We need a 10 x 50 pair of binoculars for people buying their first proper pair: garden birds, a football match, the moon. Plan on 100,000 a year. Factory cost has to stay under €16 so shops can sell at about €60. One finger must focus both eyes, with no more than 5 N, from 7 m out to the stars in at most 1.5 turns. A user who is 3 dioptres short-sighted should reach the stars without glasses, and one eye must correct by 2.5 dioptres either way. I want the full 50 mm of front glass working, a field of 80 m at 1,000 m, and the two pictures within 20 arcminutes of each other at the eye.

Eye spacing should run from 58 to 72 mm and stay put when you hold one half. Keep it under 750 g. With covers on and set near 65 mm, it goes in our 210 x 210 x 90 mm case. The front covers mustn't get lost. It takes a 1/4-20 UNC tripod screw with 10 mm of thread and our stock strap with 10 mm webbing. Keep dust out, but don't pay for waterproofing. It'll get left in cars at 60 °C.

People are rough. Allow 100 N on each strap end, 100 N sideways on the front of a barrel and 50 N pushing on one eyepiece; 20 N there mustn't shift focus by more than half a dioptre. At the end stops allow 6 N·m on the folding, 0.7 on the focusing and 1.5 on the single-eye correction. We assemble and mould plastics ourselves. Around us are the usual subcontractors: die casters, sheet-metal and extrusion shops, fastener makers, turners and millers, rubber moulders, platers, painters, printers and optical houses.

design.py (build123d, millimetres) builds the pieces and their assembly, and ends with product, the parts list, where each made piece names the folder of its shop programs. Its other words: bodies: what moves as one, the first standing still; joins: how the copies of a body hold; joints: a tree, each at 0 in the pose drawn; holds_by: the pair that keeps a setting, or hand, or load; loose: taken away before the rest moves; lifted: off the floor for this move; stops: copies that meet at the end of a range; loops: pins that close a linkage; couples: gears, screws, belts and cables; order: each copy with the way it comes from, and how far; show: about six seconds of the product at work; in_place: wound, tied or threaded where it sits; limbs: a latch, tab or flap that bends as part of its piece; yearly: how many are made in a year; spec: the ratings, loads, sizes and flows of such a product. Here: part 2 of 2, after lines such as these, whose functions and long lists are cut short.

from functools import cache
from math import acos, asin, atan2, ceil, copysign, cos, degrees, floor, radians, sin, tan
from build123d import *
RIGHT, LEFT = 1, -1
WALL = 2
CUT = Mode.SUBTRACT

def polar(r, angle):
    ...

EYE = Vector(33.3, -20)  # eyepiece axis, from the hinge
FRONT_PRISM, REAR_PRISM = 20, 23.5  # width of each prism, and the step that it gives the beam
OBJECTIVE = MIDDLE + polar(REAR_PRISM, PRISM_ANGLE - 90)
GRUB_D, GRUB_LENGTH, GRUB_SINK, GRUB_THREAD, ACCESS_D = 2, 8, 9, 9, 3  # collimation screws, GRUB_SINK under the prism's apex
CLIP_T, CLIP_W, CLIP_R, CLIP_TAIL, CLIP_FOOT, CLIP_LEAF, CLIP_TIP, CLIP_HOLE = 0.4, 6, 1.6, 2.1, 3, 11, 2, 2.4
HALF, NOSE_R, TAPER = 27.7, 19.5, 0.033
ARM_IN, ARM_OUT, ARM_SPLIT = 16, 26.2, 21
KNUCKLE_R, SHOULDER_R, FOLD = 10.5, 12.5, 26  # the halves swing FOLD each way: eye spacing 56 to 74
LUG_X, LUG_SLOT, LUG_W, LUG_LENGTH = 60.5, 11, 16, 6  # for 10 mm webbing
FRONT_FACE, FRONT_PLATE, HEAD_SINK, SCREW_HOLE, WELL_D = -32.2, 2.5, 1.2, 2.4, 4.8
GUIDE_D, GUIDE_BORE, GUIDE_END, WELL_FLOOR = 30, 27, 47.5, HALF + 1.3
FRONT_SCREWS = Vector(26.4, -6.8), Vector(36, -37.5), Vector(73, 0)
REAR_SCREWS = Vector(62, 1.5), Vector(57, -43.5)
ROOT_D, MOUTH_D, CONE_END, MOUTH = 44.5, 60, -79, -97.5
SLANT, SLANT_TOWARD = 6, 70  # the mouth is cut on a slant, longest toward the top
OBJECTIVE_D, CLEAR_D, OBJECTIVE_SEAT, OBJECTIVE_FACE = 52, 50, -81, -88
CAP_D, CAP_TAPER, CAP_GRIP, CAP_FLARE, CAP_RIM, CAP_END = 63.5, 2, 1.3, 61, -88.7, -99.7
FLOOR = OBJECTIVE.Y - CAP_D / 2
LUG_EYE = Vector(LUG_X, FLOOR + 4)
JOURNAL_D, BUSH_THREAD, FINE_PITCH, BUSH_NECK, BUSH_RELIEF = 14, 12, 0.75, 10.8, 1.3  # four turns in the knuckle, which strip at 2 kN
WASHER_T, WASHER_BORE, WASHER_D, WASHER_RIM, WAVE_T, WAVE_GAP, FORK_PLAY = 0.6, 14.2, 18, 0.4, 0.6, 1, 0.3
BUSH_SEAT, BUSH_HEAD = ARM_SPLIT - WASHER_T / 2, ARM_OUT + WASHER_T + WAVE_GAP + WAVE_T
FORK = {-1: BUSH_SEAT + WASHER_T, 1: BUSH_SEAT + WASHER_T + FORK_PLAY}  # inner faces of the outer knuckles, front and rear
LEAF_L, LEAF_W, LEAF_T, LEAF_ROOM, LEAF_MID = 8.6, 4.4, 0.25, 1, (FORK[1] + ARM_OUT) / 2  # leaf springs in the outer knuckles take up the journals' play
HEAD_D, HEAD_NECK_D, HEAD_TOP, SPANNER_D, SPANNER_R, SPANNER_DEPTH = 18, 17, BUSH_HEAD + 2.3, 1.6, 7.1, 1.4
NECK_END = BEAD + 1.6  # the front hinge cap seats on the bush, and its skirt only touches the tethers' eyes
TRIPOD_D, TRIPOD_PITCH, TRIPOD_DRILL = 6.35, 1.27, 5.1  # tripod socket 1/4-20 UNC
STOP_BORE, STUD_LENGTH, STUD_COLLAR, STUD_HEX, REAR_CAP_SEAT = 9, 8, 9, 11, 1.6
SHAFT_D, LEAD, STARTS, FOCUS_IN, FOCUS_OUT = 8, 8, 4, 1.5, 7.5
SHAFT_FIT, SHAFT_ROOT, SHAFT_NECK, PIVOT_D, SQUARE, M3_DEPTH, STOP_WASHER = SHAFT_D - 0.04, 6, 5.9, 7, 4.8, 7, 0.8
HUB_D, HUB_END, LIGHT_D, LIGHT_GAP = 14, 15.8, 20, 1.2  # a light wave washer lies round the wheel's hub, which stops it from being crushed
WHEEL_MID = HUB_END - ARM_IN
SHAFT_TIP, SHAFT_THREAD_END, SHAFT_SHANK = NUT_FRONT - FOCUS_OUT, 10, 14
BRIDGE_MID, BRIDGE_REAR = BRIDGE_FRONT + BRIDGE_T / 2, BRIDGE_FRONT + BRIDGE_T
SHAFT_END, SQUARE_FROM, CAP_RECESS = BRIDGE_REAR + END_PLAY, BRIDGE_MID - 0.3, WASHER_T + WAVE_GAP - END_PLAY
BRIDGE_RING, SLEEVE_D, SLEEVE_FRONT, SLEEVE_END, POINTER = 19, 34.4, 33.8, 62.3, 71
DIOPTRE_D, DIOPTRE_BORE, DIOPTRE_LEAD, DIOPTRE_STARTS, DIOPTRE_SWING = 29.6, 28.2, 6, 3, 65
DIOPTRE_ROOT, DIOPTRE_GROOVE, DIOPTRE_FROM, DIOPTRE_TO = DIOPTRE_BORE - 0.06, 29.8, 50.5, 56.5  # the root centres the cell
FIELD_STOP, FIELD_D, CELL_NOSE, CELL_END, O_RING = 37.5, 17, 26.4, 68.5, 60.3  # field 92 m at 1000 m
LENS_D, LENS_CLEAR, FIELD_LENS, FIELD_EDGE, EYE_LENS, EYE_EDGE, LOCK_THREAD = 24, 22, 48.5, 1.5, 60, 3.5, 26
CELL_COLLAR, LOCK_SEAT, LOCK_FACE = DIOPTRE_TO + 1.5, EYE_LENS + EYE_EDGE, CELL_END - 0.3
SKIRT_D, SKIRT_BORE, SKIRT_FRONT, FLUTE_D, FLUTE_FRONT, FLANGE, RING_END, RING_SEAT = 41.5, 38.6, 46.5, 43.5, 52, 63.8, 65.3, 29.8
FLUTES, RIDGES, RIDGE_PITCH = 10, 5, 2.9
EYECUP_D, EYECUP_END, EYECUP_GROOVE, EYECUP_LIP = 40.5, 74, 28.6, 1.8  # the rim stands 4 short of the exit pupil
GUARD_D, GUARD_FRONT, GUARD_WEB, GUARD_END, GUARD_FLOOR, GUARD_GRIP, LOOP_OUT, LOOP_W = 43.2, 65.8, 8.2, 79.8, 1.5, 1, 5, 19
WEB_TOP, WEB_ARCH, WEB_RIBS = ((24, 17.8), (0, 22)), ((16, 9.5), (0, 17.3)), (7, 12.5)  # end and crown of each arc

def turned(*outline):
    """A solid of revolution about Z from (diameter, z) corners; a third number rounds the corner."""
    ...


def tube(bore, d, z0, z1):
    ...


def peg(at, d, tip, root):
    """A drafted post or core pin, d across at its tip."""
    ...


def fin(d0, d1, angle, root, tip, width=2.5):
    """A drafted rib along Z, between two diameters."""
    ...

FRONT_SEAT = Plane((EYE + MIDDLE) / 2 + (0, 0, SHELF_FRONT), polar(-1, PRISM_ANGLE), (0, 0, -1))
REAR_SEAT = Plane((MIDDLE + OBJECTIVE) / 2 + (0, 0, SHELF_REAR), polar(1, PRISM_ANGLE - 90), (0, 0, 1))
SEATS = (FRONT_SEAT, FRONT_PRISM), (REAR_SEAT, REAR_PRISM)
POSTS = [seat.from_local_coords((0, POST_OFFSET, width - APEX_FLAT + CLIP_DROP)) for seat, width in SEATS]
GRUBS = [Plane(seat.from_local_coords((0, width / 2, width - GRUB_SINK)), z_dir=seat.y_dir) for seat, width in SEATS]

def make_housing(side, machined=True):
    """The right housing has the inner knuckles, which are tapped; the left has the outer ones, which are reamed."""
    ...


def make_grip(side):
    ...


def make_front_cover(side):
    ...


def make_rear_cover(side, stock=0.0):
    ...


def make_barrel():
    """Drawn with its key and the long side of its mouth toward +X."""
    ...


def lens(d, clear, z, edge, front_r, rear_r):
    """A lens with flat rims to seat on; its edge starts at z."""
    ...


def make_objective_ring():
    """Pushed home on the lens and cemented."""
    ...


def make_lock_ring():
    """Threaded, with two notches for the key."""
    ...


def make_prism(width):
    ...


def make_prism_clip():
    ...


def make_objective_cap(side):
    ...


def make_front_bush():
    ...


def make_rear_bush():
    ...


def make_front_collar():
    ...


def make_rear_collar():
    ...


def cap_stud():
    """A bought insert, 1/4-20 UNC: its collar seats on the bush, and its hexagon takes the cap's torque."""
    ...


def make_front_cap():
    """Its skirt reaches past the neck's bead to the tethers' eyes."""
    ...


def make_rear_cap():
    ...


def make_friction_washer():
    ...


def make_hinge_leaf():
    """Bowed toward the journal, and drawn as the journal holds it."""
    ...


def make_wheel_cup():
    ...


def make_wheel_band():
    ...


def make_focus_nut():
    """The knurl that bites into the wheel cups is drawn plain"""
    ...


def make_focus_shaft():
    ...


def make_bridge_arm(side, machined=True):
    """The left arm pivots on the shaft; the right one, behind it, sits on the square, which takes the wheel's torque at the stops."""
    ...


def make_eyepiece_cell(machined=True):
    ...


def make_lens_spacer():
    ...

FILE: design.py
@cache
def make_eyepiece_ring():
    with BuildSketch() as flutes:
        Circle(FLUTE_D / 2)
        with PolarLocations(FLUTE_D / 2 + 29.35, FLUTES, 90 + 180 / FLUTES):
            Circle(30, mode=CUT)
        for ridge in range(RIDGES):
            with PolarLocations(FLUTE_D / 2, FLUTES, 90 + (ridge - RIDGES // 2) * RIDGE_PITCH):
                Rectangle(0.6, 0.6, rotation=45, mode=CUT)
    with BuildPart() as part:
        loft([flutes.sketch.moved(Pos(0, 0, FLUTE_FRONT)), flutes.sketch.scale(0.987).moved(Pos(0, 0, RING_END))], ruled=True)
        add(turned((SKIRT_D, FLUTE_FRONT), (FLUTE_D + 1, FLUTE_FRONT), (FLUTE_D + 1, FLUTE_FRONT + 1.5)), mode=CUT)
        add(peg((0, 0), SKIRT_D - 0.2, SKIRT_FRONT, FLUTE_FRONT + 1))
        add([peg((0, 0), SKIRT_BORE - 0.4, FLANGE, SKIRT_FRONT), tube(0, RING_SEAT, FLANGE, RING_END)], mode=CUT)
        add(fin(SLEEVE_D + 0.6, SKIRT_BORE + 1, -90, FLANGE + 1, FLUTE_FRONT))  # meets the dioptre stops
        with Locations((0, 0, SKIRT_FRONT)), PolarLocations(SKIRT_D / 2, 7, -90 - DIOPTRE_SWING, 2 * DIOPTRE_SWING, endpoint=True):
            Box(0.8, 0.5, 6, mode=CUT)  # dioptre ticks
    return part.part

def make_eyecup():
    lip = RING_END + EYECUP_LIP
    return turned((EYECUP_GROOVE - 0.3, RING_END), (EYECUP_D, RING_END, 1), (EYECUP_D, EYECUP_END, 0.6), (EYECUP_D - 3.2, EYECUP_END, 0.6),
                  (EYECUP_D - 3.6, lip, 1), (EYECUP_GROOVE - 0.3, lip))


def guard_web():
    with BuildSketch() as web:
        with BuildLine():
            top, arch = [ThreePointArc((-end[0], end[1]), crown, end) for end, crown in (WEB_TOP, WEB_ARCH)]
            Line(top @ 0, arch @ 0)
            Line(top @ 1, arch @ 1)
        make_face()
    return web.sketch


def make_eyepiece_guard():
    reach, bore, web = 2 * (EYE.X + LOOP_OUT) + GUARD_D, EYECUP_D - GUARD_GRIP, guard_web()
    with BuildPart() as part:
        with BuildSketch(Plane.XY.offset(GUARD_FRONT)):
            RectangleRounded(reach, LOOP_W, 4)  # strap loops
            RectangleRounded(reach - 2 * WALL, LOOP_W - 2 * WALL, 2, mode=CUT)
            Rectangle(2 * EYE.X, LOOP_W, mode=CUT)
            add(web)
        extrude(amount=GUARD_WEB)
        with BuildSketch(Plane.XY.offset(GUARD_FRONT)):  # the web is hollow between its ribs
            add(web)
            offset(amount=-1.2)
            Rectangle(3, GUARD_D, mode=CUT)
            with Locations(*[(way * x, 0) for x in WEB_RIBS for way in (-1, 1)]):
                Rectangle(1.2, GUARD_D, mode=CUT)
        extrude(amount=GUARD_WEB - WALL, mode=CUT)
        with Locations((-EYE.X, 0), (EYE.X, 0)):
            add(turned((0, GUARD_FRONT), (GUARD_D, GUARD_FRONT), (GUARD_D - 0.4, GUARD_END, 1.2), (0, GUARD_END)))
            # a flared mouth, the bore that grips the eyecup, and a step that seats on its rim
            add(turned((0, GUARD_FRONT), (EYECUP_D + 0.4, GUARD_FRONT), (bore + 0.1, GUARD_FRONT + 1.5), (bore - 0.1, EYECUP_END), (bore - 1.8, EYECUP_END),
                       (bore - 2, GUARD_END - GUARD_FLOOR), (0, GUARD_END - GUARD_FLOOR)), mode=CUT)
    return part.part


def wave_washer(d, t, free):
    """Three waves at their free height, about z = 0."""
    rims = [Edge.make_spline([polar(r, a) + (0, 0, ((free - t) * cos(radians(3 * a)) - t) / 2) for a in range(0, 360, 15)], periodic=True)
            for r in (WASHER_BORE / 2, d / 2)]
    return Solid.extrude(Face.make_surface_from_curves(*rims), (0, 0, t))


def pan_screw(d, length, head_d, head_h):
    return turned((0, head_h), (head_d * 0.6, head_h), (head_d, head_h * 0.5), (head_d, 0), (d, 0), (d, d / 2 - length), (d / 2, -length), (0, -length))


POSE = Pos(0, 0, -FLOOR) * Rot(90, 0, 0)
FLIP = Rot(0, 180, 0)


def on(side, at, z=0):
    """A place on an axis of one half."""
    return POSE * Pos(side * at.X, at.Y, z)


def across(side, plane):
    """A place in the right half, or its mirror image in the left."""
    origin, x, z = [Vector(side * v.X, v.Y, v.Z) for v in (plane.origin, plane.x_dir, plane.z_dir)]
    return POSE * Plane(origin, x, z).location


SIDES = RIGHT, LEFT
if __name__ == "__main__":
    clips = [across(side, Plane(post, -seat.y_dir, seat.z_dir)) for side in SIDES for post, (seat, _) in zip(POSTS, SEATS)]
    clip, washer, cup, tapping = make_prism_clip(), make_friction_washer(), make_wheel_cup(), pan_screw(2.2, 6.5, 4.2, 1.8)
    pan, spring = pan_screw(3, 6, 5.6, 2.4), Pos(0, 0, WASHER_T + WAVE_GAP / 2) * wave_washer(HEAD_NECK_D, WAVE_T, WAVE_GAP + 0.5)
    assembly = Compound(children=[
        POSE * make_housing(RIGHT),  # Right housing
        POSE * make_housing(LEFT),  # Left housing
        POSE * make_grip(RIGHT),  # Right grip
        POSE * make_grip(LEFT),  # Left grip
        POSE * make_front_cover(RIGHT),  # Right front cover
        POSE * make_front_cover(LEFT),  # Left front cover
        POSE * make_rear_cover(RIGHT),  # Right rear cover
        POSE * make_rear_cover(LEFT),  # Left rear cover
        *[across(side, FRONT_SEAT) * make_prism(FRONT_PRISM) for side in SIDES],  # Front prism
        *[across(side, REAR_SEAT) * make_prism(REAR_PRISM) for side in SIDES],  # Rear prism
        *[place * clip for place in clips],  # Prism clip
        *[place * Pos(0, 0, CLIP_T) * tapping for place in clips],  # Clip screw
        *[across(side, grub) * Pos(0, 0, GRUB_LENGTH) * tube(0, GRUB_D, -GRUB_LENGTH, 0) for side in SIDES for grub in GRUBS],  # Collimation screw
        *[on(side, at, FRONT_FACE + HEAD_SINK) * FLIP * tapping for side in SIDES for at in FRONT_SCREWS],  # Front cover screw
        *[on(side, at, WELL_FLOOR) * tapping for side in SIDES for at in REAR_SCREWS],  # Rear cover screw
        *[on(side, OBJECTIVE) * Rot(0, 0, 90 + side * (SLANT_TOWARD - 90)) * make_barrel() for side in SIDES],  # Barrel
        *[on(side, OBJECTIVE) * lens(OBJECTIVE_D, CLEAR_D, OBJECTIVE_FACE, OBJECTIVE_SEAT - OBJECTIVE_FACE, 113, 340) for side in SIDES],  # Objective
        *[on(side, OBJECTIVE) * make_objective_ring() for side in SIDES],  # Objective ring
        POSE * make_objective_cap(RIGHT),  # Right objective cap
        POSE * make_objective_cap(LEFT),  # Left objective cap
        POSE * FLIP * make_front_bush(),  # Front bush
        POSE * make_rear_bush(),  # Rear bush
        *[end * Pos(0, 0, z) * washer for end in (POSE * FLIP, POSE) for z in (BUSH_SEAT, ARM_OUT)],  # Friction washer
        *[POSE * Pos(0, 0, z) * washer for z in (BUSH_HEAD - WASHER_T, BRIDGE_REAR)],  # Friction washer
        *[end * Pos(0, 0, z) * spring for end, z in ((POSE * FLIP, ARM_OUT), (POSE, ARM_OUT), (POSE * FLIP, ARM_OUT + WAVE_T))],  # Hinge wave washer
        *[POSE * Pos(0, 0, end * LEAF_MID) * FLIP * make_hinge_leaf() for end in FORK],  # Hinge leaf spring
        POSE * FLIP * make_front_collar(),  # Front collar
        POSE * make_rear_collar(),  # Rear collar
        POSE * FLIP * Pos(0, 0, NECK_END) * make_front_cap(),  # Front hinge cap
        POSE * FLIP * Pos(0, 0, NECK_END) * cap_stud(),  # Cap stud
        *[POSE * Pos(0, 0, WHEEL_MID) * end * cup for end in (FLIP, Rot())],  # Wheel cup
        POSE * Pos(0, 0, WHEEL_MID) * make_wheel_band(),  # Wheel band
        POSE * make_focus_nut(),  # Focus nut
        POSE * Pos(0, 0, ARM_IN - LIGHT_GAP / 2) * wave_washer(LIGHT_D, 0.15, LIGHT_GAP + 0.7),  # Wheel wave washer
        POSE * make_focus_shaft(),  # Focus shaft
        POSE * tube(3.2, 8, SHAFT_TIP - STOP_WASHER, SHAFT_TIP),  # Stop washer
        POSE * Pos(0, 0, SHAFT_TIP - STOP_WASHER) * FLIP * pan,  # Stop screw
        POSE * make_bridge_arm(RIGHT),  # Right bridge arm
        POSE * make_bridge_arm(LEFT),  # Left bridge arm
        POSE * Pos(0, 0, BRIDGE_REAR) * spring,  # Bridge wave washer

        POSE * Pos(0, 0, SHAFT_END) * make_rear_cap(),  # Rear hinge cap
        POSE * Pos(0, 0, SHAFT_END + REAR_CAP_SEAT) * pan,  # Bridge screw
        *[on(side, EYE) * make_eyepiece_cell() for side in SIDES],  # Eyepiece cell
        *[on(side, EYE) * lens(LENS_D, LENS_CLEAR, FIELD_LENS, FIELD_EDGE, 36, 36) for side in SIDES],  # Field lens
        *[on(side, EYE) * make_lens_spacer() for side in SIDES],  # Lens spacer
        *[on(side, EYE) * lens(LENS_D, LENS_CLEAR, EYE_LENS, EYE_EDGE, 28, 28) for side in SIDES],  # Eye lens
        *[on(side, EYE) * make_lock_ring() for side in SIDES],  # Lock ring
        *[on(side, EYE, O_RING) * Torus(14.75, 0.75) for side in SIDES],  # Drag ring
        *[on(side, EYE) * make_eyepiece_ring() for side in SIDES],  # Eyepiece ring
        *[on(side, EYE) * make_eyecup() for side in SIDES],  # Eyecup
        POSE * Pos(0, EYE.Y) * make_eyepiece_guard(),  # Eyepiece guard
    ])

AFT, FORE, UP = (0, -1, 0), (0, 1, 0), (0, 0, 1)
BLACK, RUBBER = "#26262a plastic", "#2b2b2f rubber"
SPRING = {"material": "spring steel", "finish": "steel", "flexible": True}
EYEPIECE = "Eyepiece cell", "Field lens", "Lens spacer", "Eye lens", "Lock ring", "Drag ring", "Eyepiece ring", "Eyecup"
NAME = {RIGHT: "Right", LEFT: "Left"}
COPY = {RIGHT: 1, LEFT: 2}


def point(side=RIGHT, at=Vector(), z=0):
    return tuple(on(side, at, z).position)


def made(name, material, finish=BLACK, **more):
    return {name: {"folder": name.lower().replace(" ", "_"), "material": material, "finish": finish, **more}}


def glass(name, sold_as):
    return {name: {"bought": sold_as, "material": "glass", "finish": "clear"}}


def thread(male, d, pitch, z0, z1):
    return {"male": male, "d": d, "pitch": pitch, "from": [0, 0, z0], "to": [0, 0, z1]}


def copies(name, side, count=1):
    """The copies of a piece in one half."""
    return [f"{name}-{(COPY[side] - 1) * count + k + 1}" for k in range(count)]


def put(names, way, travel=30):
    return {"put": [names] if isinstance(names, str) else names, "from": tuple(way), "travel": travel}


def screwed(name, lead, at, travel):
    return put(name, AFT, travel) | {"lead": lead, "at": at}


def half_steps(side):
    hand, n = NAME[side], COPY[side]
    clips, screws = copies("Prism clip", side, 2), copies("Clip screw", side, 2)
    return [{"put": [f"{hand} housing-1"]},
            put(f"Front prism-{n}", FORE, 45), put(clips[0], FORE), put(screws[0], FORE),
            put(f"Rear prism-{n}", AFT), put(clips[1], AFT), put(screws[1], AFT),
            put(f"{hand} front cover-1", FORE), put(copies("Front cover screw", side, 3), FORE),
            put(f"{hand} rear cover-1", AFT), put(copies("Rear cover screw", side, 2), AFT),
            put(f"Barrel-{n}", FORE), put(f"Objective-{n}", FORE), put(f"Objective ring-{n}", FORE)]

def eyepiece_steps(side):
    n = COPY[side]
    stack = [{"put": [f"Eyepiece cell-{n}"]}, *[put(f"{name}-{n}", AFT) for name in EYEPIECE[1:6]]]
    return [{"put": [f"{NAME[side]} bridge arm-1"]}, {"group": f"cell {n}", "steps": stack}, screwed(f"@cell {n}", DIOPTRE_LEAD, point(side, EYE), 30),
            put(f"Eyepiece ring-{n}", AFT), put(f"Eyecup-{n}", AFT)]


pieces = {}
for side, hand in NAME.items():
    knuckles = [thread(False, BUSH_THREAD, FINE_PITCH, end * ARM_IN, end * BUSH_SEAT) for end in (-1, 1) if side == RIGHT]
    pieces |= made(f"{hand} housing", "ABS", "#c4c4bf paint", threads=knuckles)
    pieces |= made(f"{hand} grip", "rubber EPDM", RUBBER, flexible=True)
    pieces |= made(f"{hand} front cover", "ABS")
    pieces |= made(f"{hand} rear cover", "ABS")
    pieces |= made(f"{hand} objective cap", "TPE", RUBBER)
    pieces |= made(f"{hand} bridge arm", "ABS")
bush_thread = thread(True, BUSH_THREAD, FINE_PITCH, ARM_IN, BUSH_SEAT - BUSH_RELIEF)

product = {
    "name": "10 x 50 Porro binoculars",
    "yearly": 100000,
    "pieces": {
        **pieces,
        **made("Prism clip", "stainless spring steel 301", "stainless steel", flexible=True),
        **made("Barrel", "ABS"),
        **made("Objective ring", "ABS"),
        **made("Front bush", "brass C360", "brass", threads=[bush_thread, thread(False, TRIPOD_D, TRIPOD_PITCH, NECK_END, BUSH_SEAT)]),
        **made("Rear bush", "brass C360", "brass", threads=[bush_thread]),
        **made("Friction washer", "brass C260", "brass"),
        **made("Front collar", "PP"),
        **made("Rear collar", "PP"),
        **made("Front hinge cap", "ABS"),
        **made("Rear hinge cap", "zinc", "#26262a paint"),
        **made("Wheel cup", "ABS", "#1c1c1f plastic"),
        **made("Wheel band", "rubber EPDM", RUBBER),
        **made("Focus nut", "brass C360", "brass"),
        **made("Focus shaft", "stainless steel 304", "blackened steel"),
        **made("Eyepiece cell", "ABS", threads=[thread(False, LOCK_THREAD, FINE_PITCH, CELL_END, LOCK_SEAT)]),
        **made("Lens spacer", "ABS"),
        **made("Lock ring", "aluminium 6061-T6", "black anodised aluminium", threads=[thread(True, LOCK_THREAD, FINE_PITCH, LOCK_SEAT, LOCK_FACE)]),
        **made("Eyepiece ring", "ABS"),
        **made("Eyecup", "rubber EPDM", RUBBER),
        **made("Eyepiece guard", "TPE", RUBBER),
        **glass("Objective", "cemented achromat 52 dia, coated, f 185 graded to 0.5 % and paired within 0.3 mm"),
        **glass("Front prism", "Porro prism BK7 20 x 40"),
        **glass("Rear prism", "Porro prism BK7 23.5 x 47"),
        **glass("Field lens", "biconvex lens 24 dia, f 36"),
        **glass("Eye lens", "cemented achromat 24 dia, f 27"),
        **{name: {"bought": "TAPPING 2.2x6.5", "finish": "blackened steel"} for name in ("Clip screw", "Front cover screw", "Rear cover screw")},
        **{name: {"bought": "ISO7045 M3x6", "finish": "blackened steel"} for name in ("Stop screw", "Bridge screw")},
        "Collimation screw": {"bought": "ISO4026 M2x8"},
        "Cap stud": {"bought": "mould-in stud 1/4-20 UNC x 8, hexagon head", "material": "steel", "finish": "zinc steel",
                     "threads": [thread(True, TRIPOD_D, TRIPOD_PITCH, -STUD_LENGTH, 0)]},
        "Stop washer": {"bought": "plain washer 3.2 x 8 x 0.8", "material": "steel", "finish": "zinc steel"},  # NF E 25-514, series M
        **{f"{name} wave washer": {"bought": "nested wave spring 14.2 x 17, two turns of 0.3, 83 N at 1.0 high", **SPRING} for name in ("Hinge", "Bridge")},
        "Hinge leaf spring": {"bought": "bowed leaf spring 8.6 x 4.4 x 0.25, 15 N at 1.0 high", **SPRING},
        "Wheel wave washer": {"bought": "wave washer 14.2 x 20 x 0.15, 13 N at 1.2 high", **SPRING},
        "Drag ring": {"bought": "ORING 28x1.5"},
    },
    "bodies": {
        "right half": ["Right housing-1"],
        "left half": [name for step in half_steps(LEFT) for name in step["put"]] + ["Left grip-1", "Left objective cap-1", *copies("Collimation screw", LEFT, 2), "Hinge leaf spring-1", "Hinge leaf spring-2"],
        "wheel": ["Wheel cup-1", "Wheel cup-2", "Wheel band-1", "Focus nut-1"],
        "right bridge": ["Focus shaft-1", "Stop washer-1", "Stop screw-1", "Right bridge arm-1", "Friction washer-6", "Bridge wave washer-1", "Rear hinge cap-1", "Bridge screw-1"],
        "left bridge": ["Left bridge arm-1", *[f"{name}-2" for name in EYEPIECE]],
        "right eyepiece": [f"{name}-1" for name in EYEPIECE],
        "guard": ["Eyepiece guard-1"],
    },
    "joins": [
        *[[f"{hand} grip-1", f"{hand} housing-1", "glue"] for hand in NAME.values()],
        *[[f"{hand} front cover-1", f"{hand} housing-1", "glue"] for hand in NAME.values()],  # cemented on the lip, which takes a knock on the barrel
        *[[f"Barrel-{COPY[side]}", f"{NAME[side]} front cover-1", "glue"] for side in SIDES],  # on its shoulder, with the key in its way
        # each prism is bedded in slow epoxy along its sides, and collimated before that sets
        *[[f"{end} prism-{COPY[side]}", f"{NAME[side]} housing-1", "glue"] for end in ("Front", "Rear") for side in SIDES],
        *[[f"Objective ring-{n}", f"{name}-{n}", "glue"] for name in ("Barrel", "Objective") for n in (1, 2)],  # with an elastic cement
        # threads that a turning hand could undo are locked with epoxy
        *[[f"{end} bush-1", "Right housing-1", "glue"] for end in ("Front", "Rear")],
        *[[f"{name} screw-1", "Focus shaft-1", "glue"] for name in ("Stop", "Bridge")],
        *[[f"Lock ring-{n}", f"Eyepiece cell-{n}", "glue"] for n in (1, 2)],
        *[[screw, f"{NAME[side]} housing-1", "glue"] for side in SIDES for screw in copies("Collimation screw", side, 2)],
        *[[f"Eyepiece ring-{n}", f"Eyepiece cell-{n}", "glue"] for n in (1, 2)],
        ["Eyepiece cell-2", "Left bridge arm-1", "glue"],  # after it is set to zero
        *[[f"Eyecup-{n}", f"Eyepiece cell-{n}", "snap"] for n in (1, 2)],
        *[[f"Wheel cup-{n}", "Focus nut-1", "press"] for n in (1, 2)],
        *[[f"Wheel cup-{n}", "Wheel band-1", "glue"] for n in (1, 2)],
        *[[f"{end} collar-1", f"{end} bush-1", "snap"] for end in ("Front", "Rear")],
        ["Right objective cap-1", "Front bush-1", "snap"],  # its eye, under the neck's bead; the left one turns there as the halves fold
        ["Front hinge cap-1", "Cap stud-1", "overmould"],
    ],
    "joints": [
        {"name": "guard", "type": "slide", "on": "right half", "moves": "guard", "at": point(z=GUARD_END), "axis": AFT, "range": [0, 45], "loose": True},
        {"name": "fold", "type": "hinge", "on": "right half", "moves": "left half", "at": point(), "axis": AFT, "range": [-FOLD, FOLD],
         "holds_by": ["Friction washer-2", "Left housing-1"], "lifted": True},
        {"name": "wheel", "type": "hinge", "on": "right half", "moves": "wheel", "at": point(), "axis": AFT, "range": [-360 * FOCUS_OUT / LEAD, 360 * FOCUS_IN / LEAD],
         "holds_by": ["Wheel wave washer-1", "Wheel cup-2"]},
        {"name": "focus", "type": "slide", "on": "right half", "moves": "right bridge", "at": point(), "axis": AFT, "range": [-FOCUS_IN, FOCUS_OUT]},
        {"name": "left focus", "type": "slide", "on": "left half", "moves": "left bridge", "at": point(LEFT, EYE, GUIDE_END), "axis": AFT, "range": [-FOCUS_IN, FOCUS_OUT]},
        {"name": "dioptre", "type": "screw", "on": "right bridge", "moves": "right eyepiece", "at": point(RIGHT, EYE, DIOPTRE_TO), "axis": AFT, "pitch": DIOPTRE_LEAD,
         "range": [-DIOPTRE_SWING, DIOPTRE_SWING], "holds_by": ["Drag ring-1", "Right bridge arm-1"]},
    ],
    "loops": [{"between": ["left bridge", "right bridge"], "at": point(z=BRIDGE_MID), "axis": AFT}],
    "couples": [{"follows": "focus", "drive": "wheel", "ratio": -LEAD / 360, "between": ["Focus shaft-1", "Focus nut-1"], "starts": STARTS}],
    "stops": [
        *[{"joint": "fold", "at": at, "between": ["Left housing-1", "Right housing-1"]} for at in (-FOLD, FOLD)],
        {"joint": "focus", "at": -FOCUS_IN, "between": ["Focus shaft-1", "Rear bush-1"]},
        {"joint": "focus", "at": FOCUS_OUT, "between": ["Stop washer-1", "Focus nut-1"]},
        *[{"joint": "dioptre", "at": at, "between": ["Eyepiece ring-1", "Right bridge arm-1"]} for at in (-DIOPTRE_SWING, DIOPTRE_SWING)],
    ],
    "limbs": [{"name": f"{hand.lower()} cap", "of": f"{hand} objective cap-1", "box": [[min(side * 27, side * 100), -60, -103], [max(side * 27, side * 100), 10, -82]],
               "at": point(side, Vector(27, OBJECTIVE.Y), CAP_RIM + 1), "axis": (0, 0, side), "range": [0, 88]} for side, hand in NAME.items()],
    "order": [
        *half_steps(RIGHT),
        {"group": "wheel", "steps": [{"put": ["Focus nut-1"]}, put("Wheel cup-1", FORE), put("Wheel band-1", AFT), put("Wheel cup-2", AFT), put("Wheel wave washer-1", AFT)]},
        put("@wheel", (-1, 0, 0), 40),
        put("Friction washer-1", FORE), put("Friction washer-3", AFT),
        {"group": "left half", "steps": half_steps(LEFT)}, put("@left half", (-1, 0, 0), 40),
        put("Hinge leaf spring-2", AFT), put("Friction washer-4", AFT), put("Hinge wave washer-2", AFT), put("Friction washer-5", AFT), put("Rear bush-1", AFT), put("Rear collar-1", AFT),
        screwed("Focus shaft-1", LEAD, point(), 55), put("Stop washer-1", FORE), put("Stop screw-1", FORE),
        put("Hinge leaf spring-1", FORE), put("Friction washer-2", FORE), put("Hinge wave washer-1", FORE), put("Hinge wave washer-3", FORE), put("Front bush-1", FORE), put("Front collar-1", FORE),
        # the sleeves centre the rear covers, whose screws are then drawn tight
        *[step for side in (LEFT, RIGHT) for step in ({"group": f"{NAME[side]} eyepiece", "steps": eyepiece_steps(side)}, put(f"@{NAME[side]} eyepiece", AFT, 50))],
        put("Friction washer-6", AFT, 40), put("Bridge wave washer-1", AFT, 40), put("Rear hinge cap-1", AFT, 40), put("Bridge screw-1", AFT, 45),
        *[put(name, Plane(across(side, grub)).z_dir, 60) for side in SIDES for name, grub in zip(copies("Collimation screw", side, 2), GRUBS)],
        # once the glass is collimated, each open skin is wrapped round its housing over the screws' holes
        *[{"put": [f"{hand} grip-1"], "in_place": "wound"} for hand in NAME.values()],
        put("Left objective cap-1", FORE, 75), put("Right objective cap-1", FORE, 75),
        {"group": "front cap", "steps": [{"put": ["Cap stud-1"]}, put("Front hinge cap-1", FORE)]}, put("@front cap", FORE, 80),
        put("Eyepiece guard-1", AFT),
    ],
    "spec": {"size": [190, 182, 77], "grams": 640, "mates": [["Front bush-1", "1/4-20"]],
             "work": [{"drive": "wheel", "by": "finger", "out": "focus", "travel": FOCUS_IN + FOCUS_OUT}],
             "loads": [{"joint": "wheel", "newton_metres": 0.7}, {"joint": "fold", "newton_metres": 6}, {"joint": "dioptre", "newton_metres": 1.5},
                       {"on": "Barrel-1", "newtons": 100, "way": UP, "at": point(RIGHT, OBJECTIVE - (0, MOUTH_D / 2), CONE_END)},
                       {"on": "Eyepiece cell-1", "newtons": 50, "way": FORE, "at": point(RIGHT, EYE, CELL_END)},
                       {"on": "Right housing-1", "newtons": 100, "way": (0, 0, -1), "at": point(RIGHT, LUG_EYE - (0, 2), HALF - LUG_LENGTH / 2)}]},
    "show": [
        {"move": {"guard": 45, "right cap": 88, "left cap": 88}, "seconds": 1.3},
        {"move": {"fold": FOLD - 2}, "seconds": 1},
        {"move": {"fold": 5}, "seconds": 0.7},
        {"move": {"wheel": -330}, "seconds": 1.4},
        {"move": {"wheel": -60}, "seconds": 1},
        {"move": {"dioptre": 45}, "seconds": 0.8},
    ],
}
